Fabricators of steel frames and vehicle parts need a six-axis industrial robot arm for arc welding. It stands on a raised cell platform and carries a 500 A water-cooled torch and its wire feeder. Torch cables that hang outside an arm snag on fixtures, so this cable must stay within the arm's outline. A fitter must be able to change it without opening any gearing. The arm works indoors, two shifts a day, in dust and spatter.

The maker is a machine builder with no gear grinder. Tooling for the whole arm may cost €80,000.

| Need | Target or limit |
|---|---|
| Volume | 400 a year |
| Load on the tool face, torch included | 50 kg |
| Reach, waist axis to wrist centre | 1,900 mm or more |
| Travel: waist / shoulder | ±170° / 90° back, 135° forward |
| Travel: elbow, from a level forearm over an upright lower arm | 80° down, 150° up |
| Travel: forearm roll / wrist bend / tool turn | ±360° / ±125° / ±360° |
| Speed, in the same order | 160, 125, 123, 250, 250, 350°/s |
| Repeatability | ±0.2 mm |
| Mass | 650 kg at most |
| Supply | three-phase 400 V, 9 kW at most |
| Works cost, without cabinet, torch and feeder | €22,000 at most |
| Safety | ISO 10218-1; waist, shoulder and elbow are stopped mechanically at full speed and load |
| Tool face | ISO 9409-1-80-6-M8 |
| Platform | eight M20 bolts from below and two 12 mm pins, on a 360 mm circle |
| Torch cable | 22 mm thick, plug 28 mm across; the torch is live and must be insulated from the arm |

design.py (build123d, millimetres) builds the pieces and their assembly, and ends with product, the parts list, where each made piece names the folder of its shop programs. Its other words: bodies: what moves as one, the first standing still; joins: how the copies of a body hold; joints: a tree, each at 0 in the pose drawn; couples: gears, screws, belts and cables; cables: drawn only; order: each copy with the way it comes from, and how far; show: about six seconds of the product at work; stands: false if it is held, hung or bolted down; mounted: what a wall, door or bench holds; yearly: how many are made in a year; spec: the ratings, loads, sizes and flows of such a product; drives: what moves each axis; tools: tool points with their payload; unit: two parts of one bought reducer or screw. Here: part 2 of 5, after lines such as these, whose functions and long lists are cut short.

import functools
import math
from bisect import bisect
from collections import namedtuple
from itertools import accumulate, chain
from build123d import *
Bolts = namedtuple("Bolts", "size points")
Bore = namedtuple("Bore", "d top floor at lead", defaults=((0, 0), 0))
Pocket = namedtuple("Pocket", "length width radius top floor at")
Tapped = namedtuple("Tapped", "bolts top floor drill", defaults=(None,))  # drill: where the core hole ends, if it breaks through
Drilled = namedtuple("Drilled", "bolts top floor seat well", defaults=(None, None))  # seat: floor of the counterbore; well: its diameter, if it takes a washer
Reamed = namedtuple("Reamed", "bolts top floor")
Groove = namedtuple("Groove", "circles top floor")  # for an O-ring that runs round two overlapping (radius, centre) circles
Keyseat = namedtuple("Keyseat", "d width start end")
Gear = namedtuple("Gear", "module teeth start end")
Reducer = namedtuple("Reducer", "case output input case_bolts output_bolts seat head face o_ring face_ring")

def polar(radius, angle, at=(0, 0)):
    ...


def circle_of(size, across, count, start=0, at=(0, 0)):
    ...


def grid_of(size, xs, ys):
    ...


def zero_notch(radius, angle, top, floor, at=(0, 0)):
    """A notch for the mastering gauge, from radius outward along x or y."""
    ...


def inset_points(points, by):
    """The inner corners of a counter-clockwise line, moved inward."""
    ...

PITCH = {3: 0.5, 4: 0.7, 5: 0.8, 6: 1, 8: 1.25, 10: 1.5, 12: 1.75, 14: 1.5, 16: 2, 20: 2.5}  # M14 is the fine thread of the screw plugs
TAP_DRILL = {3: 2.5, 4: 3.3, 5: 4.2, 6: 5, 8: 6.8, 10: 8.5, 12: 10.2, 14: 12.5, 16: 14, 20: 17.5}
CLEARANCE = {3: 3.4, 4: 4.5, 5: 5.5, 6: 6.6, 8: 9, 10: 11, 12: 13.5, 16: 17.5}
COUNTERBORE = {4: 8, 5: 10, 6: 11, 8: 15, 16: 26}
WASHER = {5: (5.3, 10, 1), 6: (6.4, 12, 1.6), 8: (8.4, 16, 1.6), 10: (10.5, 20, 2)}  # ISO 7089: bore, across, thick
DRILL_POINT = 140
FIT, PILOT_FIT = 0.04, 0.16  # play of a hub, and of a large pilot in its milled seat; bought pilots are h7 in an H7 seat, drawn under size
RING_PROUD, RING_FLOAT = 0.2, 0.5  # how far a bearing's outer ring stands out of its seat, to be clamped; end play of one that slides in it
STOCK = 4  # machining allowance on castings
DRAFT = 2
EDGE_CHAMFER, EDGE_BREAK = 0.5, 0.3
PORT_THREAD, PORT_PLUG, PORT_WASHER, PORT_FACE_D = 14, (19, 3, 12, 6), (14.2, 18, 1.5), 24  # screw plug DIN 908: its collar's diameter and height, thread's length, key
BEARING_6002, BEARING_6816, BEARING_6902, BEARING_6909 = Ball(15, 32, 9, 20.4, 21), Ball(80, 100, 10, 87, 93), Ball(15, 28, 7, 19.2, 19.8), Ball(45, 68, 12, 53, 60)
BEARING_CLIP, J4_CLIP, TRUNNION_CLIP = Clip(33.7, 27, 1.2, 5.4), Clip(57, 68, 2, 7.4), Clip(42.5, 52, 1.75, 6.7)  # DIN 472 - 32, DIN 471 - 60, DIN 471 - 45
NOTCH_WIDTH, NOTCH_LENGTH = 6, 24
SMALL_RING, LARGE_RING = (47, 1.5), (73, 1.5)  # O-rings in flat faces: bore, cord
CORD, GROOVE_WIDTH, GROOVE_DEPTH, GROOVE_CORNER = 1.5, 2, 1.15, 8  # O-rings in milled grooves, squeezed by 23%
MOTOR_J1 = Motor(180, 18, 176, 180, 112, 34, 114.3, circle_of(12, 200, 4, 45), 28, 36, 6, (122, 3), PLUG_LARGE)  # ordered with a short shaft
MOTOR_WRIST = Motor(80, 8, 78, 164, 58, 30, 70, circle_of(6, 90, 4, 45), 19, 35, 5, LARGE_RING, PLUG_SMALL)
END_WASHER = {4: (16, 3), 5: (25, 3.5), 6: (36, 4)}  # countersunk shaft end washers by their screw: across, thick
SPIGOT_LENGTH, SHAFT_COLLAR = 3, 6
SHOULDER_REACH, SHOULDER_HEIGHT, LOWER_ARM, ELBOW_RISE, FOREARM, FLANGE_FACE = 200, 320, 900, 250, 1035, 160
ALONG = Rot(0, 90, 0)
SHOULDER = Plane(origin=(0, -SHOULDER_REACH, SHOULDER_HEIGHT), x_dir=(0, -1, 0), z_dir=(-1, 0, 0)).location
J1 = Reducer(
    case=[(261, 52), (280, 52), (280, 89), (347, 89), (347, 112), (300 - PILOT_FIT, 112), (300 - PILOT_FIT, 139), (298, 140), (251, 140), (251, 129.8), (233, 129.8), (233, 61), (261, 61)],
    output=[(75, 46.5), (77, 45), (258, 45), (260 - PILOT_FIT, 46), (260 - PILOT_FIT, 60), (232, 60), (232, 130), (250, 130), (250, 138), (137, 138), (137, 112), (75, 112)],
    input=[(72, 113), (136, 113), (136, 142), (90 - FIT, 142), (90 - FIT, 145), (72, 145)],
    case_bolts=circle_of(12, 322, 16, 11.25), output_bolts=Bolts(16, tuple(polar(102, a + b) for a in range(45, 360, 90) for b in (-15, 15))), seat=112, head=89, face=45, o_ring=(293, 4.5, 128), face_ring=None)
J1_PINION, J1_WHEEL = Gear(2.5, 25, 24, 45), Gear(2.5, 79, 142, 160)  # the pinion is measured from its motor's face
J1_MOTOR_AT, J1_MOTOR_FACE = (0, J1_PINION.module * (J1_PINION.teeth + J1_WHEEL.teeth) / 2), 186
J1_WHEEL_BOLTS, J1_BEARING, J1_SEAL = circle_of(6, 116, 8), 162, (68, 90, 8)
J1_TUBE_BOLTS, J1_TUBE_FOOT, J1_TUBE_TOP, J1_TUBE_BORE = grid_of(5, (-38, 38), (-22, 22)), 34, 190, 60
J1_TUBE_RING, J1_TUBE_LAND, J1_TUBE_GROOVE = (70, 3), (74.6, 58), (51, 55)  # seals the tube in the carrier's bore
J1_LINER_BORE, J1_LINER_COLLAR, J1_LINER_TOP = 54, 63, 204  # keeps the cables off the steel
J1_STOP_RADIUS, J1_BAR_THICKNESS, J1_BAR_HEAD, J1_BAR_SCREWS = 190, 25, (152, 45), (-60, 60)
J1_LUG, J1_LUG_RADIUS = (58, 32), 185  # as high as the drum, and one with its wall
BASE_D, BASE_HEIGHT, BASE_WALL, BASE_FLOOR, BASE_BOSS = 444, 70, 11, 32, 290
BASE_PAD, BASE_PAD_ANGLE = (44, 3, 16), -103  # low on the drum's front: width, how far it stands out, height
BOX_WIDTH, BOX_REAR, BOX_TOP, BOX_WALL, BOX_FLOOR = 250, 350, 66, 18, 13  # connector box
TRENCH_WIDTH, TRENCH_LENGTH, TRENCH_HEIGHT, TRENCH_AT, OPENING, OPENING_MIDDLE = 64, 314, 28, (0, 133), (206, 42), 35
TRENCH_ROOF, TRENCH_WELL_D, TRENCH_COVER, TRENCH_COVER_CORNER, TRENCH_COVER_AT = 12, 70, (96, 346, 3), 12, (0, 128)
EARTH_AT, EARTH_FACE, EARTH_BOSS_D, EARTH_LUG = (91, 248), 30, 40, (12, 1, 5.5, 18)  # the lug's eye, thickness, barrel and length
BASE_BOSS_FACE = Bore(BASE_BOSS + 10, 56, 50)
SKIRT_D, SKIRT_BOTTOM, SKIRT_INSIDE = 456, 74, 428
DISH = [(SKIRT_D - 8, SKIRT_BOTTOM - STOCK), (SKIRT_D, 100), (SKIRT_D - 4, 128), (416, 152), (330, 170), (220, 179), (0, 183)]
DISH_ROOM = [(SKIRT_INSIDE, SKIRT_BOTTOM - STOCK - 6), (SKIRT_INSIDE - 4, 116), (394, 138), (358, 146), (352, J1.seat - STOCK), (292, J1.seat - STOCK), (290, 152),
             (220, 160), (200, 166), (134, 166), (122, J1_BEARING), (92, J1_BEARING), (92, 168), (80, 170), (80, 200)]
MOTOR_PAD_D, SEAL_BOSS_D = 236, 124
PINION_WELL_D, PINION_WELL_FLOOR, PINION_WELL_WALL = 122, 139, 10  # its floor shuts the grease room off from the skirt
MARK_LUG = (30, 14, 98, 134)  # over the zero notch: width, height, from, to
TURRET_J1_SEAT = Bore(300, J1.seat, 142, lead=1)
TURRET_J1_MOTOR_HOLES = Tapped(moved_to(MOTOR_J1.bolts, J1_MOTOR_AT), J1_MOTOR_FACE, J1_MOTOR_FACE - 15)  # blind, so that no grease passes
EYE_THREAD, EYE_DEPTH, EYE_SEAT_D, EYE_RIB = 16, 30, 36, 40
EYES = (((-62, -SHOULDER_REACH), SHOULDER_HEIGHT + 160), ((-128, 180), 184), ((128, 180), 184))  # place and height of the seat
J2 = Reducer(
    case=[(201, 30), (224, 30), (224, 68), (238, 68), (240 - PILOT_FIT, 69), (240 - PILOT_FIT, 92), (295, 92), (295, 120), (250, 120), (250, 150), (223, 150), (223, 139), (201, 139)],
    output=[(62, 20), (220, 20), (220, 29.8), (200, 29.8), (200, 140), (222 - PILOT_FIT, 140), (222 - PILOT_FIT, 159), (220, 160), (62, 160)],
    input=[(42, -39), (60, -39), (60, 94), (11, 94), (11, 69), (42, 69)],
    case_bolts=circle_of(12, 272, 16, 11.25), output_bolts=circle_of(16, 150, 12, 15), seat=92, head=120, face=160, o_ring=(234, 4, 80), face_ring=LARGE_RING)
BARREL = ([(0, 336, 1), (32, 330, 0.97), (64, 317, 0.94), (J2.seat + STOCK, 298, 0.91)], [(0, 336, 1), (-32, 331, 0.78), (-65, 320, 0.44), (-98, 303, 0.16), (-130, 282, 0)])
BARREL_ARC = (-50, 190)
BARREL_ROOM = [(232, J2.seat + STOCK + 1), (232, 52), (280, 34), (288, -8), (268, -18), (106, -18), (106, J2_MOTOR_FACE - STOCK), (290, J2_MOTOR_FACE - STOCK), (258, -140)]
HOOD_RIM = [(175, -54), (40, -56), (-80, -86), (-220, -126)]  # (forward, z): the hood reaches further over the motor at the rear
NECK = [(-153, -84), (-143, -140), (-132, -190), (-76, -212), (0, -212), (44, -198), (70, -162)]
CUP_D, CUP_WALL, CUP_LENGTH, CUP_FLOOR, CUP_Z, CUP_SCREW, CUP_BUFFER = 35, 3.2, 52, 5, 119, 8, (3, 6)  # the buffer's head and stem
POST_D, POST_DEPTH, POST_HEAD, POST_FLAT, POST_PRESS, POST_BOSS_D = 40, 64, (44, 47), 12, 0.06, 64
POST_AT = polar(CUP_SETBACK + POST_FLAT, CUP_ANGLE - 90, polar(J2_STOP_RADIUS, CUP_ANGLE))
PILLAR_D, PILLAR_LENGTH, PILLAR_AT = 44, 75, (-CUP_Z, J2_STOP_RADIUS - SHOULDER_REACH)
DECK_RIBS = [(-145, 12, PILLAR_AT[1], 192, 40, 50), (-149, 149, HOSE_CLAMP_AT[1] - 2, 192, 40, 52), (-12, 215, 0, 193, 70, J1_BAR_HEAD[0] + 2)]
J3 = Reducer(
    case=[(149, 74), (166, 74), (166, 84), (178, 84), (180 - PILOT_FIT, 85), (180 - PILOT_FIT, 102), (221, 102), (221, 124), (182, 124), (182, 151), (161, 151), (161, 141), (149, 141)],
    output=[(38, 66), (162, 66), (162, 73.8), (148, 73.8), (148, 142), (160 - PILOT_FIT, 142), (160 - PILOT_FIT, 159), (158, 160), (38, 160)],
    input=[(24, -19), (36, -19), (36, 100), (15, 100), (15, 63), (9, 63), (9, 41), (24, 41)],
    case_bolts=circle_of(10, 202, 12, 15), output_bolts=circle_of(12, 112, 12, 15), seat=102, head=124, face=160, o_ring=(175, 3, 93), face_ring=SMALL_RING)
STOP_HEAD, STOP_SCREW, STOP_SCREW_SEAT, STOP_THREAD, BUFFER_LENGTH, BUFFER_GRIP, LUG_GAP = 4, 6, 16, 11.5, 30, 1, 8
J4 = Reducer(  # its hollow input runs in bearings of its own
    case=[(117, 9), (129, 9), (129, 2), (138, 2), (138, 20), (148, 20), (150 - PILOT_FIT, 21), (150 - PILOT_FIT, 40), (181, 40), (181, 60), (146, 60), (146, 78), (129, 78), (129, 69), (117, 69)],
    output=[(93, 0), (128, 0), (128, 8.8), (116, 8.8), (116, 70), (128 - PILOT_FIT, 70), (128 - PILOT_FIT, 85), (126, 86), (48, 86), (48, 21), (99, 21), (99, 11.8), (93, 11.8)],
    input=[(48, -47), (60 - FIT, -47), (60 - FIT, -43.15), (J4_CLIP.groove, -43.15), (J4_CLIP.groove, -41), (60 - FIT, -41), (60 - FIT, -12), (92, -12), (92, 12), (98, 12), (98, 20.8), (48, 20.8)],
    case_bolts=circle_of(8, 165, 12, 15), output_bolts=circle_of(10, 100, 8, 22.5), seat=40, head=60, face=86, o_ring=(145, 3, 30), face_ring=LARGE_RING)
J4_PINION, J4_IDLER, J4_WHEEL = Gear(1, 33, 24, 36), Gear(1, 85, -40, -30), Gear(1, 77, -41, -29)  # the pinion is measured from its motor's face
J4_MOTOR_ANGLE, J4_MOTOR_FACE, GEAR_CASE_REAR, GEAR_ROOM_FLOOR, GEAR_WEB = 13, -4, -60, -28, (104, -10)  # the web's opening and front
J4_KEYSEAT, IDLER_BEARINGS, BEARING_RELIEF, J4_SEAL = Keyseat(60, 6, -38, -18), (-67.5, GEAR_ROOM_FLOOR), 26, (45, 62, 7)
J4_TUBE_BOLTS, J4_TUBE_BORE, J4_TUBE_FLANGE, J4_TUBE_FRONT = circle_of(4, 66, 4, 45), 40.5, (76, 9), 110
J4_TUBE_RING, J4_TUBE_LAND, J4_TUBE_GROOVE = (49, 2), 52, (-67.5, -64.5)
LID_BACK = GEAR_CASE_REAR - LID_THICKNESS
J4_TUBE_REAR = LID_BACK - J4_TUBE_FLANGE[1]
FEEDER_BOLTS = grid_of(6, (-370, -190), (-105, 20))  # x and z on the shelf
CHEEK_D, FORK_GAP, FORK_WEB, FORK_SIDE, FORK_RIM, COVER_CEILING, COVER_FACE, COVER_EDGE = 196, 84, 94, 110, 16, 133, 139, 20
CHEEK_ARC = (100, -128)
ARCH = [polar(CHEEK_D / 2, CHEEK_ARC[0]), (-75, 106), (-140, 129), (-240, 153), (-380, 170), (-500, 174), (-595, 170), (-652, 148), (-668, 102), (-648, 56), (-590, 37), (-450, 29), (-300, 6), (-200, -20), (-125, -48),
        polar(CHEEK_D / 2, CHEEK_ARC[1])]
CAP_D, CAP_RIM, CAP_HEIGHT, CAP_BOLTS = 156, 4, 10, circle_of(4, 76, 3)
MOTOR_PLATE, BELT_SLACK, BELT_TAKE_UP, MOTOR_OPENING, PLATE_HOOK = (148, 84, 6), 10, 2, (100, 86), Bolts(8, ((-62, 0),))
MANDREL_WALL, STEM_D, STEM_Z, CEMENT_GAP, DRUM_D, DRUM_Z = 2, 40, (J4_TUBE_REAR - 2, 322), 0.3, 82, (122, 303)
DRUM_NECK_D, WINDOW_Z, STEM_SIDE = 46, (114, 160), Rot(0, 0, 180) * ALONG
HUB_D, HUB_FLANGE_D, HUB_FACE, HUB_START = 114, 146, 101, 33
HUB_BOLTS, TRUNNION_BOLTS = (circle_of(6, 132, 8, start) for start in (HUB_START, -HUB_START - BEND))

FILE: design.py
# ------------------------------------------------------------------ J5 and J6: wrist

J5 = Reducer(
    case=[(76, 35), (140, 35), (142 - PILOT_FIT, 36), (142 - PILOT_FIT, 63), (113, 63), (113, 47), (119, 47), (119, 41), (76, 41)],
    output=[(81, 42), (118, 42), (118, 46.8), (112, 46.8), (112, 78), (81, 78)],
    input=[(12, 55), (18, 55), (18, 48), (70, 48), (70, 42), (80, 42), (80, 64), (24, 64), (24, 76), (12, 76)],
    case_bolts=Bolts(5, circle_of(5, 130, 12).points[1:]), output_bolts=circle_of(6, 96, 8, 11.5), seat=35, head=63, face=78, o_ring=None, face_ring=(83, 1.5))
J6 = Reducer(  # its hollow input carries the wheel, and runs in two ball bearings of its own: one in the case's floor, one in the output's plate
    case=[(53, 97), (140, 97), (142 - PILOT_FIT, 98), (142 - PILOT_FIT, 120), (113, 120), (113, 109), (119, 109), (119, 103), (53, 103)],
    output=[(81, 104), (118, 104), (118, 108.8), (112, 108.8), (112, 134), (44, 134), (44, 127.2), (46, 127.2), (46, 121), (81, 121)],
    input=[(45, 88), (52, 88), (52, 104), (80, 104), (80, 120), (45, 120), (45, 127), (39.5, 127), (39.5, 100), (45, 100)],
    case_bolts=circle_of(5, 131, 8, 22.5), output_bolts=circle_of(6, 64, 6, 15), seat=97, head=120, face=134, o_ring=None, face_ring=SMALL_RING)
J5_SEAT_RING = (110, 2)  # in the case's seat, inside its screws
# The mitre gears have ground Zerol teeth, which run fast and thrust outward in both senses; they are drawn straight
MITRE_MODULE, MITRE_TEETH, MITRE_FACE, MITRE_BACK, MITRE_HUB = 1.5, 20, 6, 32, 24
J6_PINION, J6_WHEEL = Gear(1, 40, 40, 50), Gear(1, 48, 76, 86)  # the pinion is measured along its shaft
J6_HOLLOW, J6_SPIGOT_D, J6_SPIGOT_END = J6.input[-2][0], J6.input[-1][0] + 0.04, J6.input[-1][1]  # the wheel is pressed into the wave generator
# Shims DIN 988 behind the mitre gears set their mesh, and J5's wave generator: 0.4 to 1.6, in steps of 0.1. The mesh is seen and greased through a plugged port.
SHIM = (12, 18, 1)
SET_SCREW, MITRE_SET_SCREW, PULLEY_SET_SCREW = 4, 20.5, 31.5
J6_OFFSET = J6_PINION.module * (J6_PINION.teeth + J6_WHEEL.teeth) / 2

# One shaft, used three times. Its z = 0 is the collar's face toward the two bearings.
# A spacer holds them apart, so that the outer one runs inside the pulley, under the belt; a wave spring preloads them.
SHAFT_NOSE, SHAFT_NOSE_LENGTH, SHAFT_COLLAR_D, SHAFT_COLLAR_LENGTH, SHAFT_LENGTH, HUB_END = 12, 21, 19, 3, 49, 50
PINION_SHAFT_SEAT = MITRE_BACK + SHIM[2] + SHAFT_COLLAR_LENGTH
SHAFT_SEAT = PINION_SHAFT_SEAT + J6_OFFSET
OUTER_BEARING, CLIP_GROOVE, HUB_NECK_D, NECK_GAP = 27, 1.3, 34, 1
PULLEY_START, PINION_START = OUTER_BEARING + BEARING_6902.width, OUTER_BEARING + BEARING_6002.width
SPRING_ROOM, SPRING_BITE, SPRING_STRIP, SPRING_WAVES = 2, 0.15, (2.4, 0.3), 3  # free, the springs are 3.5 high; they press with 60 N
SHAFT_KEYSEATS = [Keyseat(SHAFT_NOSE, 4, -21, -7), Keyseat(BEARING_6002.bore, 5, 37, 47)]
SHAFT_END_HOLE = Tapped(Bolts(5, ((0, 0),)), SHAFT_LENGTH, SHAFT_LENGTH - 13)
SHAFT_TIP = -SHAFT_COLLAR_LENGTH - SHAFT_NOSE_LENGTH
SHAFT_NOSE_HOLE = Tapped(Bolts(4, ((0, 0),)), SHAFT_TIP, SHAFT_TIP + 10)  # for the screw that holds J5's wave generator against the collar

WRIST_D, WRIST_REAR, WRIST_FRONT, EAR_FACE, BIG_EAR_D, SMALL_EAR_D, EAR_INSIDE, GEAR_FLOOR = 157, 44, 100, 79, 166, 96, (17, -20), 75
J6_SEAL, J6_TUBE = (38, 50, 7), (33, 62, 151)  # the tube's bore, rear and front
# The live torch cable touches only plastic: a bell mouth that stands still in the housing, and a liner in the tube that draws out forward.
TORCH_WAY, LINER_REAR, BELL_SEAT_D, BELL_NOSE_D, BELL_MOUTH, BELL_REAR, BELL_SHOULDER, BELL_THROAT = 30, 60, 46, 42, 40, 41, 50, 57
# The trunnion carries one mitre gear and the wrist the other, so the cheek bearing locates them both ways, and the fork's arms bend as one.
# Its inner ring lies between the trunnion's shoulder and a circlip; a retainer clamps its outer ring in the wrist.
SUPPORT_SHOULDER = EAR_FACE + RING_PROUD
SUPPORT_BEARING = SUPPORT_SHOULDER - BEARING_6909.width
RETAINER_BORE, RETAINER_THICKNESS, RETAINER_BOLTS, RETAINER_SINK_D = 63, 4, circle_of(4, 82, 4, 45), 9
WRIST_J5_SEAT = Bore(142, EAR_FACE, J5.seat, lead=1)
WRIST_J5_HOLES = Tapped(J5.case_bolts, J5.seat, J5.seat - 13.5)
WRIST_BEARING_SEAT = Bore(BEARING_6909.outside, -EAR_FACE, -SUPPORT_BEARING, lead=0.5)
WRIST_RETAINER_HOLES = Tapped(RETAINER_BOLTS, -EAR_FACE, 10 - EAR_FACE)
WRIST_MITRE_ROOM = Bore(61, -SUPPORT_BEARING, -26)
WRIST_J6_SEAT = Bore(142, WRIST_FRONT, J6.seat, lead=0.5)
WRIST_GEAR_ROOMS = [Bore(56, J6.seat, GEAR_FLOOR), Bore(46, J6.seat, GEAR_FLOOR, (J6_OFFSET, 0))]
WRIST_GROOVE = Groove(tuple((room.d / 2 + 2, room.at) for room in WRIST_GEAR_ROOMS), J6.seat, J6.seat - GROOVE_DEPTH)
WRIST_SEAL_SEAT = Bore(J6_SEAL[1], GEAR_FLOOR, GEAR_FLOOR - J6_SEAL[2] - 1, lead=1)
WRIST_BELL_SEAT = Bore(BELL_SEAT_D, WRIST_SEAL_SEAT.floor, BELL_SHOULDER)
WRIST_CABLE_HOLE = Bore(BELL_NOSE_D, BELL_SHOULDER, BELL_REAR - 1)
WRIST_SHAFT_SEAT = Bore(BEARING_6002.outside, GEAR_FLOOR, PINION_SHAFT_SEAT - SPRING_ROOM, (J6_OFFSET, 0))
WRIST_SHAFT_HOLE = Bore(BEARING_RELIEF, WRIST_SHAFT_SEAT.floor, 22, (J6_OFFSET, 0))
WRIST_CLIP_GROOVE = Bore(BEARING_CLIP.groove, PINION_SHAFT_SEAT + PINION_START + CLIP_GROOVE, PINION_SHAFT_SEAT + PINION_START, (J6_OFFSET, 0))
WRIST_UNDERSIDE = Plane(origin=(8, 0, -53), x_dir=(1, 0, 0), z_dir=(0, -1, 0)).location
WRIST_PORT_FACE = Bore(PORT_FACE_D, SMALL_EAR_D / 2 + 1, SMALL_EAR_D / 2 - 6)
WRIST_PORT = Tapped(Bolts(PORT_THREAD, ((0, 0),)), WRIST_PORT_FACE.floor, 24, 20)
WRIST_J6_HOLES = Tapped(J6.case_bolts, J6.seat, J6.seat - 14)
WRIST_J5_NOTCH, WRIST_J6_NOTCH = zero_notch(75, 180, EAR_FACE, EAR_FACE - 5), zero_notch(73.5, 90, WRIST_FRONT, WRIST_FRONT - 5)
RING_D, RING_BORE, RING_REAR, RING_FRONT, FLANGE_DISC_D, FLANGE_DISC_FRONT = 158, 114, WRIST_FRONT + 0.5, 131, 116, 146
FLANGE_D, FLANGE_RECESS, FLANGE_BOLTS, FLANGE_DOWEL = 100, (50, 6), circle_of(8, 80, 6, 30), Bolts(8, ((40, 0),))  # ISO 9409-1-80-6-M8
# The insulating flange keeps the welding current from the robot: no screw or dowel reaches through it. Three dowels in a row clock the torch.
ADAPTER_D, INSULATOR_FRONT, ADAPTER_FRONT, ADAPTER_PILOT, SENSOR_PILOT = 104, 180, 190, (58, 3), (28, 4)  # the pilots' diameters and lengths
ADAPTER_BOLTS, ADAPTER_DOWEL = Bolts(5, tuple(polar(46, a) for a in (60, 120, 240, 300))), circle_of(6, 92, 1, 180)
SENSOR_BOLTS, SENSOR_DOWEL, SENSOR_SOCKET = circle_of(4, 39, 4, 45), circle_of(6, 39, 1), (23, 230)  # the socket takes the torch cable
SENSOR = [(SENSOR_PILOT[0] - FIT, ADAPTER_FRONT - SENSOR_PILOT[1]), (SENSOR_PILOT[0] - FIT, ADAPTER_FRONT), (50, ADAPTER_FRONT), (50, 204), (58, 208), (60, 240), (78, 246), (84, 262), (84, 296), (74, 316), (48, 328), (44, 362)]
TORCH_NUT = [(40, 362), (44, 366), (44, 388), (38, 392)]
TORCH_NECK, TORCH_BEND, TORCH_RADIUS, TORCH_STRAIGHT = 38, 45, 150, 18
TORCH_HOLDER, TORCH_NOZZLE = [(32, 0), (32, 30)], [(24, 30), (24, 80), (29, 84), (29, 152), (22, 168)]

# ------------------------------------------------------------------ turned pieces: (diameter, z) corners of the outside and of the bore, both with z rising

Turned = namedtuple("Turned", "outside bore")


def cartridge_bore(start):
    """The seat of a 6002 behind its circlip, and in the neck that of a 6902 on its spring."""
    seat, clip, shoulder, spring = BEARING_6002.outside, SHAFT_SEAT - CLIP_GROOVE, SHAFT_SEAT + BEARING_6002.width, SHAFT_SEAT + OUTER_BEARING - SPRING_ROOM
    inner = [(seat + 1, start), (seat, start + 0.5), (seat, clip), (BEARING_CLIP.groove, clip), (BEARING_CLIP.groove, SHAFT_SEAT), (seat, SHAFT_SEAT), (seat, shoulder)]
    between = [(BEARING_RELIEF, shoulder), (SHAFT_COLLAR_D + 3, shoulder + 2), (SHAFT_COLLAR_D + 3, spring)]
    return [*inner, *between, (BEARING_6902.outside, spring), (BEARING_6902.outside, NECK_TOP - 0.5), (BEARING_6902.outside + 1, NECK_TOP)]


def pinion_blank(gear, motor, hub):
    tip, washer = gear.module * (gear.teeth + 2), END_WASHER[motor.end_screw][0] + 2
    return Turned([(hub, SHAFT_COLLAR), (hub, gear.start), (tip, gear.start), (tip, gear.end)],
                  [(motor.shaft + 1, SHAFT_COLLAR), (motor.shaft, SHAFT_COLLAR + 0.5), (motor.shaft, motor.shaft_length + 1), (washer, motor.shaft_length + 1), (washer, gear.end)])


def stop_blank(stop):
    """z = 0 is the casting's face; the head keeps the buffer on."""
    top = BUFFER_LENGTH + STOP_HEAD
    return Turned([(stop.d - 2, -stop.depth), (stop.d - FIT, 1 - stop.depth), (stop.d - FIT, BUFFER_LENGTH), (stop.head, BUFFER_LENGTH), (stop.head, top - 1), (stop.head - 2, top)], [])


def stop_hole(stop):
    return Drilled(Bolts(STOP_SCREW, ((0, 0),)), BUFFER_LENGTH + STOP_HEAD, -stop.depth, STOP_SCREW_SEAT)


J1_TIP, J4_TIP, J6_TIP, IDLER_TIP, J4_PINION_TIP = (g.module * (g.teeth + 2) for g in (J1_WHEEL, J4_WHEEL, J6_WHEEL, J4_IDLER, J4_PINION))
# The three cable tubes end in the lead-in that DIN 3760 asks for their lip seals.
J1_TUBE = Turned([(101.8, J1_TUBE_FOOT), (101.8, J1_TUBE_FOOT + 5), (J1_TUBE_LAND[0], J1_TUBE_FOOT + 5), J1_TUBE_LAND, (J1_SEAL[0], J1_TUBE_LAND[1] + 4), (J1_SEAL[0], J1_TUBE_TOP - 8), (J1_SEAL[0] - 4.4, J1_TUBE_TOP)],
                 [(J1_TUBE_BORE + 1, J1_TUBE_FOOT), (J1_TUBE_BORE, J1_TUBE_FOOT + 0.5), (J1_TUBE_BORE, J1_TUBE_TOP)])
J1_LINER = Turned([(J1_TUBE_BORE - 1, TRENCH_HEIGHT), (J1_TUBE_BORE - 0.2, TRENCH_HEIGHT + 1), (J1_TUBE_BORE - 0.2, J1_TUBE_TOP - 22), (J1_TUBE_BORE + 0.1, J1_TUBE_TOP - 20), (J1_TUBE_BORE + 0.1, J1_TUBE_TOP),
                   (J1_LINER_COLLAR, J1_TUBE_TOP), (J1_LINER_COLLAR, J1_LINER_TOP)],
                  [(J1_LINER_BORE + 3.5, TRENCH_HEIGHT), (J1_LINER_BORE, TRENCH_HEIGHT + 3), (J1_LINER_BORE, J1_LINER_TOP - 6), (J1_LINER_BORE + 6, J1_LINER_TOP)])
J2_CUP = Turned([(CUP_D, 0), (CUP_D, CUP_LENGTH)], [(CLEARANCE[CUP_SCREW], 0), (CLEARANCE[CUP_SCREW], CUP_FLOOR), (CUP_D - 2 * CUP_WALL, CUP_FLOOR), (CUP_D - 2 * CUP_WALL, CUP_LENGTH)])
J2_POST = Turned([(POST_D - 1, -POST_DEPTH), (POST_D + POST_PRESS, 2 - POST_DEPTH), (POST_D + POST_PRESS, 0), (POST_HEAD[0], 0), (POST_HEAD[0], POST_HEAD[1] - 1), (POST_HEAD[0] - 2, POST_HEAD[1])], [])
J2_PILLAR = Turned([(PILLAR_D, 0), (PILLAR_D, PILLAR_LENGTH - 2), (PILLAR_D - 4, PILLAR_LENGTH)], [])
J1_WHEEL_BLANK = Turned([(J1_TIP, J1_WHEEL.start), (J1_TIP, J1_WHEEL.end), (86, J1_WHEEL.end), (86, J1_BEARING), (80, J1_BEARING), (80, J1_BEARING + 9.5), (79, J1_BEARING + 10)],
                        [(91, J1_WHEEL.start), (90, J1_WHEEL.start + 0.5), (90, J1_WHEEL.start + 4), (71, J1_WHEEL.start + 4), (71, J1_BEARING + 10)])
J1_PINION_BLANK = pinion_blank(J1_PINION, MOTOR_J1, 46)
J4_PINION_BLANK = Turned([(30, SHAFT_COLLAR), (30, J4_PINION.start), (J4_PINION_TIP, J4_PINION.start), (J4_PINION_TIP, J4_PINION.end)],
                         [(MOTOR_WRIST.shaft + 1, SHAFT_COLLAR), (MOTOR_WRIST.shaft, SHAFT_COLLAR + 0.5), (MOTOR_WRIST.shaft, J4_PINION.end)])
IDLER_REAR, IDLER_FRONT, IDLER_SHOULDER = IDLER_BEARINGS[0], IDLER_BEARINGS[1] + BEARING_6002.width, IDLER_BEARINGS[0] + BEARING_6002.width
J4_IDLER_BLANK = Turned([(14, IDLER_REAR), (15, IDLER_REAR + 0.5), (15, IDLER_SHOULDER), (SHAFT_COLLAR_D, IDLER_SHOULDER), (SHAFT_COLLAR_D, J4_IDLER.start), (IDLER_TIP, J4_IDLER.start), (IDLER_TIP, J4_IDLER.end),
                         (SHAFT_COLLAR_D, J4_IDLER.end), (SHAFT_COLLAR_D, IDLER_BEARINGS[1]), (15, IDLER_BEARINGS[1]), (15, IDLER_FRONT - 0.5), (14, IDLER_FRONT)], [])
J4_WHEEL_BLANK = Turned([(J4_TIP, J4_WHEEL.start), (J4_TIP, J4_WHEEL.end), (72, J4_WHEEL.end), (72, -12)], [(J4_KEYSEAT.d, J4_WHEEL.start), (J4_KEYSEAT.d, -12.5), (J4_KEYSEAT.d + 1, -12)])
J4_TUBE = Turned([(J4_TUBE_FLANGE[0], J4_TUBE_REAR), (J4_TUBE_FLANGE[0], LID_BACK), (J4_TUBE_LAND - 0.1, LID_BACK), (J4_TUBE_LAND - 0.1, GEAR_CASE_REAR - 1), (J4_SEAL[0], GEAR_CASE_REAR + 3), (J4_SEAL[0], J4_TUBE_FRONT - 6), (J4_SEAL[0] - 3.6, J4_TUBE_FRONT)],
                 [(J4_TUBE_BORE + 1, J4_TUBE_REAR), (J4_TUBE_BORE, J4_TUBE_REAR + 0.5), (J4_TUBE_BORE, J4_TUBE_FRONT)])
DRUM = Turned([(DRUM_NECK_D, J4_TUBE_FRONT), (DRUM_NECK_D, DRUM_Z[0]), (DRUM_D - 2, DRUM_Z[0]), (DRUM_D, DRUM_Z[0] + 1), (DRUM_D, DRUM_Z[1] - 3), (DRUM_D - 6, DRUM_Z[1])],
              [(STEM_D + CEMENT_GAP, J4_TUBE_FRONT), (STEM_D + CEMENT_GAP, DRUM_Z[1] - 1), (STEM_D + CEMENT_GAP + 2, DRUM_Z[1])])
NECK_TOP = SHAFT_SEAT + PULLEY_START + 0.5
HUB_TOP = [(HUB_FLANGE_D, FORK_WEB), (HUB_FLANGE_D, HUB_FACE), (HUB_NECK_D, HUB_FACE), (HUB_NECK_D, NECK_TOP)]
J5_HUB = Turned([(80, J5.face - 3), (81 - FIT, J5.face - 2.5), (81 - FIT, J5.face), (HUB_D - 2, J5.face), (HUB_D - PILOT_FIT, J5.face + 1), (HUB_D - PILOT_FIT, FORK_WEB), *HUB_TOP], cartridge_bore(J5.face - 3))
TRUNNION_SEAT, TRUNNION_TIP, TRUNNION_GROOVE_WIDTH, ACCESS_D, ACCESS_WIDTH = BEARING_6909.bore, 61.5, 1.85, 10, 8
TRUNNION = Turned([(44, TRUNNION_TIP), (TRUNNION_SEAT, TRUNNION_TIP + 0.5), (TRUNNION_SEAT, SUPPORT_SHOULDER), (52, SUPPORT_SHOULDER), (52, FORK_GAP + 1), (HUB_D - 2, FORK_GAP + 1), (HUB_D - 0.3, FORK_GAP + 2), (HUB_D - 0.3, FORK_WEB),
                   *HUB_TOP], cartridge_bore(TRUNNION_TIP))
TRUNNION_GROOVE = [SUPPORT_BEARING - TRUNNION_CLIP.thick + by for by in (0, TRUNNION_GROOVE_WIDTH)]
TRUNNION_ACCESS = [Bore(ACCESS_D, FORK_GAP + 1, HUB_FACE, at) for at in RETAINER_BOLTS.points]  # the retainer's screws go in through these
TRUNNION_NOTCH = Pocket(NOTCH_LENGTH, ACCESS_WIDTH, ACCESS_WIDTH / 2 - 0.001, TRUNNION_TIP, SUPPORT_BEARING, (20, 0))  # the way to the mitre gear's set screw
WRIST_SHAFT = Turned([(SHAFT_NOSE - 1, SHAFT_TIP), (SHAFT_NOSE - FIT, SHAFT_TIP + 0.5), (SHAFT_NOSE - FIT, -SHAFT_COLLAR_LENGTH), (SHAFT_COLLAR_D, -SHAFT_COLLAR_LENGTH), (SHAFT_COLLAR_D, 0), (15, 0), (15, PINION_START - 1),
                      (15 - FIT, PINION_START - 0.5), (15 - FIT, SHAFT_LENGTH - 0.5), (14, SHAFT_LENGTH)], [])
BEARING_SPACER = Turned([(SHAFT_COLLAR_D, BEARING_6002.width), (SHAFT_COLLAR_D, OUTER_BEARING)], [(15.1, BEARING_6002.width), (15.1, OUTER_BEARING)])
J6_PINION_BLANK = Turned([(SHAFT_COLLAR_D, PINION_START), (SHAFT_COLLAR_D, J6_PINION.start), (J6_PINION.teeth + 2, J6_PINION.start), (J6_PINION.teeth + 2, J6_PINION.end)],
                         [(15, PINION_START), (15, J6_PINION.end - 0.5), (16, J6_PINION.end)])
J6_WHEEL_BLANK = Turned([(J6_TIP, J6_WHEEL.start), (J6_TIP, J6_WHEEL.end), (J6_SPIGOT_D, J6_WHEEL.end), (J6_SPIGOT_D, J6_SPIGOT_END - 1), (J6_SPIGOT_D - 1, J6_SPIGOT_END)], [(J6_HOLLOW, J6_WHEEL.start), (J6_HOLLOW, J6_SPIGOT_END)])
J6_CABLE_TUBE = Turned([(J6_SEAL[0] + by, z) for by, z in ((-3.2, J6_TUBE[1]), (0, J6_TUBE[1] + 5), (0, J6.face - 6), (1.5, J6.face - 6), (1.5, J6.face - 4), (-FIT, J6.face - 4), (-FIT, J6_TUBE[2] - 1), (-1, J6_TUBE[2]))],
                       [(J6_TUBE[0], J6_TUBE[1]), (J6_TUBE[0], J6_TUBE[2])])
LINER_FRONT = J6_TUBE[2] + 3.8  # its collar lies between the tube's end and the insulating flange
J6_LINER = Turned([(J6_TUBE[0] - 0.2, LINER_REAR), (J6_TUBE[0] - 0.2, J6_TUBE[2]), (J6_SEAL[0] - 0.4, J6_TUBE[2]), (J6_SEAL[0] - 0.4, LINER_FRONT)],
                  [(TORCH_WAY + 1, LINER_REAR), (TORCH_WAY, LINER_REAR + 2), (TORCH_WAY, LINER_FRONT - 2), (TORCH_WAY + 2, LINER_FRONT)])
BELL = Turned([(BELL_NOSE_D - 0.2, BELL_REAR), (BELL_NOSE_D - 0.2, BELL_SHOULDER), (BELL_SEAT_D - 1, BELL_SHOULDER), (BELL_SEAT_D + 0.1, BELL_SHOULDER + 1), (BELL_SEAT_D + 0.1, WRIST_SEAL_SEAT.floor)],
              [(TORCH_WAY, BELL_REAR), (TORCH_WAY, LINER_REAR - 2), (TORCH_WAY + 2, LINER_REAR - 1), (J6_SEAL[0] + 3, LINER_REAR - 1), (J6_SEAL[0] + 3, WRIST_SEAL_SEAT.floor)])
BELL_RADIUS = (BELL_THROAT - BELL_REAR) ** 2 / (BELL_MOUTH - TORCH_WAY) + (BELL_MOUTH - TORCH_WAY) / 4
WRIST_RING = Turned([(RING_D - 2 * EDGE_CHAMFER, RING_REAR), (RING_D, RING_REAR + EDGE_CHAMFER), (RING_D, RING_FRONT - 3), (RING_D - 6, RING_FRONT)],
                    [(143, RING_REAR), (142, RING_REAR + 0.5), (142, J6.head), (RING_BORE, J6.head), (RING_BORE, RING_FRONT - EDGE_CHAMFER), (RING_BORE + 2 * EDGE_CHAMFER, RING_FRONT)])
TOOL_FLANGE = Turned([(43, J6.face - 4), (44 - FIT, J6.face - 3.5), (44 - FIT, J6.face), (FLANGE_DISC_D, J6.face), (FLANGE_DISC_D, FLANGE_DISC_FRONT - 2), (FLANGE_DISC_D - 4, FLANGE_DISC_FRONT), (FLANGE_D, FLANGE_DISC_FRONT),
                      (FLANGE_D, FLANGE_FACE - 1), (FLANGE_D - 2, FLANGE_FACE)],
                     [(J6_SEAL[0], J6.face - 4), (J6_SEAL[0], FLANGE_FACE - FLANGE_RECESS[1]), (FLANGE_RECESS[0], FLANGE_FACE - FLANGE_RECESS[1]), (FLANGE_RECESS[0], FLANGE_FACE - 0.5), (FLANGE_RECESS[0] + 1, FLANGE_FACE)])
INSULATOR_RECESS, ADAPTER_REAR = INSULATOR_FRONT - ADAPTER_PILOT[1] - 0.5, INSULATOR_FRONT - ADAPTER_PILOT[1]
INSULATOR = Turned([(FLANGE_RECESS[0] - 1, FLANGE_FACE - 5), (FLANGE_RECESS[0] - 0.1, FLANGE_FACE - 4.5), (FLANGE_RECESS[0] - 0.1, FLANGE_FACE), (ADAPTER_D, FLANGE_FACE), (ADAPTER_D, INSULATOR_FRONT)],
                   [(TORCH_WAY, FLANGE_FACE - 5), (TORCH_WAY, INSULATOR_RECESS), (ADAPTER_PILOT[0], INSULATOR_RECESS), (ADAPTER_PILOT[0], INSULATOR_FRONT - 0.5), (ADAPTER_PILOT[0] + 1, INSULATOR_FRONT)])
TORCH_ADAPTER = Turned([(ADAPTER_PILOT[0] - 1, ADAPTER_REAR), (ADAPTER_PILOT[0] - 0.1, ADAPTER_REAR + 0.5), (ADAPTER_PILOT[0] - 0.1, INSULATOR_FRONT), (ADAPTER_D, INSULATOR_FRONT), (ADAPTER_D, ADAPTER_FRONT - 1), (ADAPTER_D - 2, ADAPTER_FRONT)],
                       [(SENSOR_PILOT[0], ADAPTER_REAR), (SENSOR_PILOT[0], ADAPTER_FRONT - 0.5), (SENSOR_PILOT[0] + 1, ADAPTER_FRONT)])
CHEEK_CAP = Turned([(CAP_D, 0), (CAP_D, CAP_RIM), (CAP_D - 10, CAP_HEIGHT - 2), (CAP_D - 50, CAP_HEIGHT), (0, CAP_HEIGHT)], [])

J1_TUBE_HOLES = Drilled(J1_TUBE_BOLTS, J1_TUBE_FOOT, J1_TUBE_FOOT + 5)
J1_WHEEL_HOLES = Drilled(J1_WHEEL_BOLTS, J1_WHEEL.end, J1_WHEEL.start, J1_WHEEL.end - 7)
J4_TUBE_HOLES = Drilled(J4_TUBE_BOLTS, J4_TUBE_REAR, LID_BACK)
J4_TUBE_SIDE_HOLE = Tapped(Bolts(SET_SCREW, ((0, 0),)), J4_TUBE_FLANGE[0] / 2, J4_TUBE_BORE / 2 - 2, J4_TUBE_BORE / 2 - 4)
BAR_TOP = Rot(-90, 0, 0)  # z up the stop bar, which is drawn lying flat
BAR_HOLES = Drilled(grid_of(12, J1_BAR_SCREWS, (-J1_BAR_THICKNESS / 2,)), J1_MOTOR_FACE + J1_BAR_HEAD[1], J1_MOTOR_FACE)
POST_FACE = Pocket(60, 60, 9, POST_HEAD[0] / 2, POST_FLAT, (J2.seat - CUP_Z - 10, 0))

POST_HOLE = Tapped(Bolts(CUP_SCREW, ((J2.seat - CUP_Z, 0),)), POST_FLAT, POST_FLAT - 18)
PILLAR_HOLE = Drilled(Bolts(CUP_SCREW, ((0, 0),)), PILLAR_LENGTH, 0)
HUB_HOLES, TRUNNION_HOLES = (Drilled(bolts, HUB_FACE, FORK_WEB) for bolts in (HUB_BOLTS, TRUNNION_BOLTS))
HUB_OUTPUT_HOLES = Drilled(J5.output_bolts, HUB_FACE, J5.face, HUB_FACE - 8)
RING_HOLES = Drilled(J6.case_bolts, RING_FRONT, J6.head, RING_FRONT - 6)
FLANGE_OUTPUT_HOLES = Drilled(J6.output_bolts, FLANGE_FACE, J6.face, FLANGE_FACE - 11)
FLANGE_TOOL_HOLES = Tapped(FLANGE_BOLTS, FLANGE_FACE, FLANGE_FACE - 16)
FLANGE_DOWEL_HOLE = Reamed(FLANGE_DOWEL, FLANGE_FACE, FLANGE_FACE - 9)
FLANGE_NOTCH = zero_notch(52, 90, FLANGE_DISC_FRONT, FLANGE_DISC_FRONT - 5)
INSULATOR_HOLES = Drilled(FLANGE_BOLTS, INSULATOR_FRONT, FLANGE_FACE, FLANGE_FACE + 8, WASHER[8][1] + 2)
INSULATOR_THREADS = Tapped(ADAPTER_BOLTS, INSULATOR_FRONT, INSULATOR_FRONT - 12)
INSULATOR_DOWEL_HOLES = Reamed(FLANGE_DOWEL._replace(size=8.03), FLANGE_FACE, FLANGE_FACE + 9), Reamed(ADAPTER_DOWEL, INSULATOR_FRONT, INSULATOR_FRONT - 9)
ADAPTER_HOLES = Drilled(ADAPTER_BOLTS, INSULATOR_FRONT, ADAPTER_FRONT), Drilled(SENSOR_BOLTS, ADAPTER_REAR, ADAPTER_FRONT, ADAPTER_FRONT - 8)
ADAPTER_DOWEL_HOLES = Reamed(Bolts(6.03, ADAPTER_DOWEL.points + SENSOR_DOWEL.points), ADAPTER_REAR, ADAPTER_FRONT + 1)
SENSOR_THREADS, SENSOR_DOWEL_HOLE = Tapped(SENSOR_BOLTS, ADAPTER_FRONT, ADAPTER_FRONT + 10), Reamed(SENSOR_DOWEL, ADAPTER_FRONT, ADAPTER_FRONT + 9)
PLATE_MOTOR_HOLES = Tapped(MOTOR_WRIST.bolts, MOTOR_PLATE[2], -2, -4)
OUTPUT_THREADS = [Tapped(r.output_bolts, r.face, r.face + math.copysign(depth, r.seat - r.face)) for r, depth in ((J1, 29), (J2, 25), (J3, 24), (J4, 17), (J5, 13), (J6, 12))]
J1_INPUT_THREADS = Tapped(J1_WHEEL_BOLTS, J1_WHEEL.start, J1_WHEEL.start - 17)
FEEDER_THREADS = Tapped(FEEDER_BOLTS, 0, -14)
# The gears are of steel that comes tempered to 300 HB. No quench distorts their teeth:
# they are finish-hobbed to quality 7 and plasma-nitrided, in place of being case-hardened and ground, and the seats are then ground true to them
NITRIDE_DEPTH, NITRIDE_HRC = {1: 0.2, 2.5: 0.3}, 55  # the depth goes by the module
BACKLASH = 0.04  # taken off each gear's teeth; J1's pair so loses 0.05 mm at full reach


# ------------------------------------------------------------------ sketches and features


def half_section(outline):
    """The face that is revolved about z."""
    return Face(Wire.make_polygon([(d / 2, 0, z) for d, z in outline]))


def closed(outline):
    """An outline that is open toward the axis, closed onto it."""
    return [(0, outline[0][1])] * (outline[0][0] > 0) + list(outline) + [(0, outline[-1][1])] * (outline[-1][0] > 0)


def round_body(outline, at=Location(), smooth=False, edge=0):
    """A solid about z; its side runs through the corners as one curve, or straight with rounded corners."""
    if smooth:
        side = Edge.make_spline([Vector(d / 2, 0, z) for d, z in outline])
        ends = [side @ 1, Vector(0, 0, outline[-1][1]), Vector(0, 0, outline[0][1]), side @ 0]
        face = Face(Wire([side, *(Edge.make_line(a, b) for a, b in zip(ends, ends[1:]) if (a - b).length > 1e-6)]))
    else:
        face = half_section(closed(outline))
        if edge:
            ends = (outline[0][1], outline[-1][1])
            face = face.fillet_2d(edge, [v for v in face.vertices() if min(abs(v.Z - z) for z in ends) > 1e-6])
    return Solid.revolve(face, 360, Axis.Z).moved(at)


def rod(d, start, end, at=(0, 0)):
    return Solid.make_cylinder(d / 2, abs(end - start), Plane((*at, min(start, end))))


def block(x0, x1, y0, y1, z0, z1):
    return Solid.make_box(abs(x1 - x0), abs(y1 - y0), abs(z1 - z0), Plane((min(x0, x1), min(y0, y1), min(z0, z1))))


def rounded_wire(length, width, radius, z, at=(0, 0)):
    wire = Wire.make_rect(length, width, Plane((*at, z)))
    return wire.fillet_2d(radius, wire.vertices())


def boss(d, root, tip, at=(0, 0), edge=3):
    """A cast boss that is d across at its tip, and widens toward its root by the draft."""
    wide = d + 2 * abs(tip - root) * math.tan(math.radians(DRAFT))
    face = half_section(closed([(wide, root), (d, tip)]))
    return Solid.revolve(face.fillet_2d(edge, [v for v in face.vertices() if v.X > 0 and abs(v.Z - tip) < 1e-6]), 360, Axis.Z).moved(Pos(*at))


def pad(length, width, radius, root, tip, at=(0, 0)):
    """An oblong boss with draft."""
    grow = abs(tip - root) * math.tan(math.radians(DRAFT))
    return Solid.make_loft([rounded_wire(length + 2 * grow, width + 2 * grow, radius + grow, root, at), rounded_wire(length, width, radius, tip, at)], ruled=True)


def drill_depth(hole):
    """Where the drill's full diameter ends under a thread or dowel."""
    if getattr(hole, "drill", None) is not None:
        return hole.drill
    return hole.floor + math.copysign(2 if isinstance(hole, Reamed) else 2 * PITCH[hole.bolts.size], hole.floor - hole.top)


def counterbore(feature):
    return feature.well or COUNTERBORE[feature.bolts.size]


def core_drill(hole):
    return round(hole.bolts.size) - 0.2 if isinstance(hole, Reamed) else TAP_DRILL[hole.bolts.size]


def groove_line(groove, out=0):
    """The middle of a groove at its top, or a line that runs so far outside it."""
    with BuildSketch() as shape:
        for radius, at in groove.circles:
            with Locations(at):
                Circle(radius + out)
        fillet(shape.vertices().filter_by(lambda v: all(abs(math.dist((v.X, v.Y), at) - radius - out) < 0.001 for radius, at in groove.circles)), GROOVE_CORNER - out)
    return shape.face().outer_wire().moved(Pos(0, 0, groove.top))


def cutters(feature):
    """The solids that a machined feature takes away."""
    top, floor = feature.top, feature.floor
    way = math.copysign(1, floor - top)
    if isinstance(feature, Pocket):
        return [Solid.extrude(Face(rounded_wire(*feature[:3], top, feature.at)), (0, 0, floor - top))]
    if isinstance(feature, Groove):
        return [Solid.extrude(Face(groove_line(feature, GROOVE_WIDTH / 2), [groove_line(feature, -GROOVE_WIDTH / 2)]), (0, 0, floor - top))]
    if isinstance(feature, Bore):
        d, lead, points = feature.d, feature.lead, [feature.at]
        outline = [(d + 2 * lead, top), (d, top + way * lead), (d, floor)] if lead else [(d, top), (d, floor)]
    elif isinstance(feature, Drilled):
        size, points = feature.bolts
        mouth = [(CLEARANCE[size], top)] if feature.seat is None else [(counterbore(feature), top), (counterbore(feature), feature.seat), (CLEARANCE[size], feature.seat)]
        outline = [*mouth, (CLEARANCE[size], floor)]
    else:
        (size, points), core, end = feature.bolts, core_drill(feature), drill_depth(feature)
        outline = [(size, top), (size, floor), (core, floor), (core, end), (0, end + way * core / 2 / math.tan(math.radians(DRILL_POINT / 2)))]
    tool = round_body(outline)
    return [tool.moved(Pos(*point)) for point in points]


def machine(*features, at=Location()):
    """Cuts features from the part that is being built."""
    for feature in features:
        add([tool.moved(at) for tool in cutters(feature)], mode=Mode.SUBTRACT)


def face_off(z, way, at=Location(), across=2000, centre=(0, 0), depth=12):
    """Takes the casting's stock off a face that looks toward way (1 or -1) along z."""
    add(rod(across, z, z + way * depth, centre).moved(at), mode=Mode.SUBTRACT)


# ------------------------------------------------------------------ lofted bodies


def section(x, y0, y1, z0, z1, n, mid, slope):
    """The outline across x: y0 to y1 wide at height mid, z0 to z1 high, n its fullness. Both halves lean in by the draft."""
    y, half, edges = (y0 + y1) / 2, (y1 - y0) / 2, []
    for high in (z1 - mid, z0 - mid):
        lean = min(slope * abs(high), 0.6 * half)
        turns = [k * math.pi / 400 for k in range(401)]
        rise = [abs(math.sin(t)) ** (2 / n) if 0 < k < 400 else 0 for k, t in enumerate(turns)]
        fine = [Vector(x, y + (half - lean * r) * math.copysign(abs(math.cos(t)) ** (2 / n), math.cos(t)), mid + high * r) for t, r in zip(turns, rise)]
        run = [0, *accumulate((b - a).length for a, b in zip(fine, fine[1:]))]
        spots = [(bisect(run, s := run[-1] * k / 12) - 1, s) for k in range(1, 12)]
        points = [fine[0], *(fine[i] + (fine[i + 1] - fine[i]) * ((s - run[i]) / (run[i + 1] - run[i])) for i, s in spots), fine[-1]]
        ways = [Vector(0, -lean, way * high).normalized() * (run[-1] / 12) for way in (1, -1)]
        edges.append(Edge.make_spline(points, ways, parameters=list(range(13)), scale=False))
    return Wire(edges)


def rounded(row, depth, how):
    """Rows that close an end over depth: as a barrel about "z", or "flat" with an edge of that radius."""
    x, y0, y1, z0, z1, n, mid = row
    y, out = (y0 + y1) / 2, []
    for f in (0.12, 0.2, 0.3, 0.4, 0.5, 0.6, 0.7, 0.8, 0.87, 0.93, 0.97, 0.99, 1):
        fy, fz = {"z": (f, 1 - (1 - f) ** 4 * 1.3), "flat": (1, 1)}[how]
        edge = abs(depth) * (1 - f) * (how == "flat")
        out.append((x + depth * (1 - math.sqrt(1 - f * f)), y + (y0 - y) * fy + edge, y + (y1 - y) * fy - edge, mid + (z0 - mid) * fz + edge, mid + (z1 - mid) * fz - edge, n, mid))
    return out


def even(rows):
    """Rows at even steps, on curves that pass through the given ones and never overshoot them."""
    steps = [math.hypot(b[0] - a[0], max(abs(v - u) for u, v in zip(a[1:5], b[1:5]))) for a, b in zip(rows, rows[1:])]
    rates = [[(v - u) / h for u, v in zip(a, b)] for a, b, h in zip(rows, rows[1:], steps)]
    slopes = [rates[0], *([2 * p * q / (p + q) if p * q > 0 else 0 for p, q in zip(a, b)] for a, b in zip(rates, rates[1:])), rates[-1]]
    out, count = [], min(max(round(sum(steps) / 15), 20), 56)
    for i in range(count):
        s, k = i * sum(steps) / (count - 1), 0
        while k < len(steps) - 1 and s > steps[k]:
            s, k = s - steps[k], k + 1
        t, h = s / steps[k], steps[k]
        out.append([(1 + 2 * t) * (1 - t) ** 2 * a + t * (1 - t) ** 2 * h * p + t * t * (3 - 2 * t) * b + t * t * (t - 1) * h * q for a, b, p, q in zip(rows[k], rows[k + 1], slopes[k], slopes[k + 1])])
    return out


def body(rows, start=None, end=None):
    """A smooth solid along x through rows (x, y0, y1, z0, z1, n, mid); start and end close it."""
    rows = even([*(rounded(rows[0], *start) if start else rows[:1]), *rows[1:-1], *(rounded(rows[-1], -end[0], end[1])[::-1] if end else rows[-1:])])
    near = [(rows[max(k - 1, 0)], rows[min(k + 1, len(rows) - 1)]) for k in range(len(rows))]
    steep = [min(math.hypot(1, max(abs(b[1] - a[1]), abs(b[2] - a[2])) / (b[0] - a[0])), 4) for a, b in near]
    return Solid.make_loft([section(*row, math.tan(math.radians(DRAFT)) * s) for row, s in zip(rows, steep)])


def keyhole(halves, arc, neck):
    """A barrel about z that flows into a neck: one smooth outline at each (z, diameter, share of the neck), round over the arc and then through the neck's points."""
    full = halves[0][0][1] / 2
    widest = [*(polar(full, a) for a in range(arc[0], arc[1] + 1, 20)), *neck]
    run = [0, *accumulate(math.dist(a, b) for a, b in zip(widest, [*widest[1:], widest[0]]))]

    def outline(z, d, share):
        points = [Vector(p).normalized() * (d / 2 + share * (Vector(p).length - full) + (full - d / 2) * share * (p in neck) * 0.7) + Vector(0, 0, z) for p in widest]
        curve = Edge.make_spline(points, periodic=True, parameters=run).geom_adaptor()
        ways = [Vector(curve.DN(u, 1)) for u in run]
        ends, points = [*range(0, len(points) - 1, 3), len(points)], [*points, points[0]]
        return Wire([Edge.make_spline(points[a : b + 1], [ways[a], ways[b]], parameters=run[a : b + 1], scale=False) for a, b in zip(ends, ends[1:])])

    first, second = (Solid.make_loft([outline(*level) for level in levels]) for levels in halves)
    return first.fuse(second)


def edge_levels(root, tip, radius, inset=0):
    """(z, inset) at even steps up a drafted wall and round its edge."""
    start = math.radians(DRAFT + 1)
    wall = tip - root - radius * (math.sin(math.radians(80)) - math.sin(start))
    turns = [start + (math.radians(80) - start) * k / 5 for k in range(6)]
    edge = [(root + wall + radius * (math.sin(t) - math.sin(start)), inset + wall * math.tan(start) + radius * (math.cos(start) - math.cos(t))) for t in turns]
    return [(root, inset), (root + wall / 2, inset + wall / 2 * math.tan(start)), *edge]


def arch_wire(inset, z):
    """The outline of an arm of the fork: the round cheek, and the arch back to the motors."""
    radius, (upper, lower) = CHEEK_D / 2 - inset, CHEEK_ARC
    points = [polar(radius, upper), *inset_points(ARCH, inset), polar(radius, lower)]
    run = [0, *accumulate(math.dist(a, b) for a, b in zip(ARCH, ARCH[1:]))]
    arch = Edge.make_spline([Vector(*p, z) for p in points], [Vector(*polar(1, a + 90), 0) for a in (upper - 4, lower + 12)], parameters=run, scale=False)
    return Wire([arch, Edge.make_three_point_arc(*(Vector(*p, z) for p in (points[-1], (radius, 0), points[0])))])


def arch_body(levels):
    """A solid with that outline, drawn in at each (z, inset)."""
    return Solid.make_loft([arch_wire(inset, z) for z, inset in levels], ruled=len(levels) == 2)


# ------------------------------------------------------------------ castings: the outside with its stock, and the rooms that cores leave


def roof(z, way, at=Location(), size=700):
    """All that lies beyond a flat face at z, which falls away from the parting x = 0 by half the draft."""
    fall = way * size * math.tan(math.radians(DRAFT)) / 2
    corners = [(-size, z - fall), (0, z), (size, z - fall), (size, z + way * size), (-size, z + way * size)]
    return Solid.extrude(Face(Wire.make_polygon([(x, -size, h) for x, h in corners])), (0, 2 * size, 0)).moved(at)


def cross_rib(left, right, y, top, height, width=EYE_RIB):
    """A rib along x, drafted both ways from the parting x = 0."""
    grow = lambda x: 2 * (max(-left, right) - abs(x)) * math.tan(math.radians(DRAFT) * 0.6)
    return Solid.make_loft([rounded_wire(height - grow(0) + grow(x), width + grow(x), 6, x, (height / 2 - top, y)) for x in (left, 0, right)], ruled=True).moved(ALONG)


@functools.cache
def base_outside():
    inside = BASE_D - 2 * BASE_WALL
    with BuildPart() as base:
        add(round_body([(BASE_D, -STOCK), (BASE_D - 4, BASE_HEIGHT), (inside - 2, BASE_HEIGHT), (inside - 6, BASE_FLOOR), (BASE_BOSS + 2, BASE_FLOOR), (BASE_BOSS, BASE_BOSS_FACE.floor + STOCK), (250, BASE_BOSS_FACE.floor + STOCK), (248, J1.face + STOCK)], edge=2))
        box = pad(BOX_WIDTH, 2 * (BOX_REAR + 2 - BASE_D / 3), 10, -STOCK, BOX_TOP + 3, (0, BASE_D / 3))
        add(box & block(-BASE_D, BASE_D, BASE_D / 3, BASE_D, -10, 100) - rod(BASE_D - 12, -10, 100))
        add(pad(TRENCH_WIDTH + 2 * TRENCH_ROOF, 80, 8, 10, TRENCH_HEIGHT + TRENCH_ROOF, (0, 174)))
        add(pad(*J1_LUG, 3, BASE_FLOOR - 2, BASE_HEIGHT, (-J1_LUG_RADIUS, 0)))
        add(pad(BASE_WALL, BASE_PAD[0], 3, -STOCK, BASE_PAD[2], (BASE_D / 2 + BASE_PAD[1] - BASE_WALL / 2, 0)).moved(Rot(0, 0, BASE_PAD_ANGLE)))
    return base.part


@functools.cache
def base_room():
    with BuildPart() as room:
        add(pad(TRENCH_WIDTH, TRENCH_LENGTH, 20, -STOCK - 1, TRENCH_HEIGHT, TRENCH_AT))
        add(rod(TRENCH_WELL_D, -STOCK - 1, J1.face + STOCK + 1))
        add(pad(BOX_WIDTH - 2 * BOX_WALL - 4, 102, 10, BOX_TOP + 4, BOX_FLOOR, (0, 285)))
        add(boss(EARTH_BOSS_D, BOX_FLOOR - 1, EARTH_FACE + STOCK, EARTH_AT), mode=Mode.SUBTRACT)
    return room.part


@functools.cache
def turret_outside():
    top = J1_MOTOR_FACE + STOCK + 1
    with BuildPart() as turret:
        add(round_body(DISH, smooth=True))
        add(round_body([(150, 104), (MOTOR_PAD_D - 20, 140), (MOTOR_PAD_D, 170), (MOTOR_PAD_D - 4, top + 4)], Pos(*J1_MOTOR_AT), smooth=True) - roof(top, 1))
        add(round_body([(SEAL_BOSS_D + 30, 174), (SEAL_BOSS_D - 4, J1_MOTOR_FACE + 1), (0, J1_MOTOR_FACE + 3)]))
        hood = Edge.make_spline([Vector(x, -300, z) for x, z in HOOD_RIM])
        beyond = Face(Wire([hood, *Wire.make_polygon([hood @ 1, (HOOD_RIM[-1][0], -300, -200), (HOOD_RIM[0][0], -300, -200), hood @ 0], close=False).edges()]))
        add((keyhole(BARREL, BARREL_ARC, NECK) - Solid.extrude(beyond, (0, 600, 0))).moved(SHOULDER))
        add(boss(POST_BOSS_D, 0, J2.seat + STOCK - 1, POST_AT, 2).moved(SHOULDER))
        for rib in DECK_RIBS:
            add(cross_rib(*rib))
        ((x, y), z), ((reach, rear), level), _ = EYES
        add([cross_rib(x - EYE_SEAT_D / 2 - 2, 12, y, z + 7, 40), cross_rib(reach - EYE_SEAT_D / 2 - 2, EYE_SEAT_D / 2 + 2 - reach, rear, level + 7, 60)])
        width, height, low, high = MARK_LUG
        add(pad(high - low, width, 6, SKIRT_D / 2 - 20, SKIRT_D / 2 + height, (-(low + high) / 2, 0)).moved(ALONG))
    return turret.part


@functools.cache
def turret_rooms():
    motor_hole = round_body([(PINION_WELL_D, PINION_WELL_FLOOR), (PINION_WELL_D, 172), (MOTOR_J1.spigot - 2 * STOCK, 178), (MOTOR_J1.spigot - 2 * STOCK, 200)], Pos(*J1_MOTOR_AT))
    well_floor = boss(PINION_WELL_D + 2 * PINION_WELL_WALL, 150, PINION_WELL_FLOOR - PINION_WELL_WALL, J1_MOTOR_AT) - rod(TURRET_J1_SEAT.d + 20, 100, 160)
    screw_bosses = [boss(24, 172, J1_WHEEL.end + 2.5, at, 2) for at in TURRET_J1_MOTOR_HOLES.bolts.points if at[1] < J1_MOTOR_AT[1]]
    return [round_body(DISH_ROOM, edge=3).cut(well_floor, *screw_bosses).fuse(motor_hole), round_body(BARREL_ROOM, SHOULDER, edge=4)]
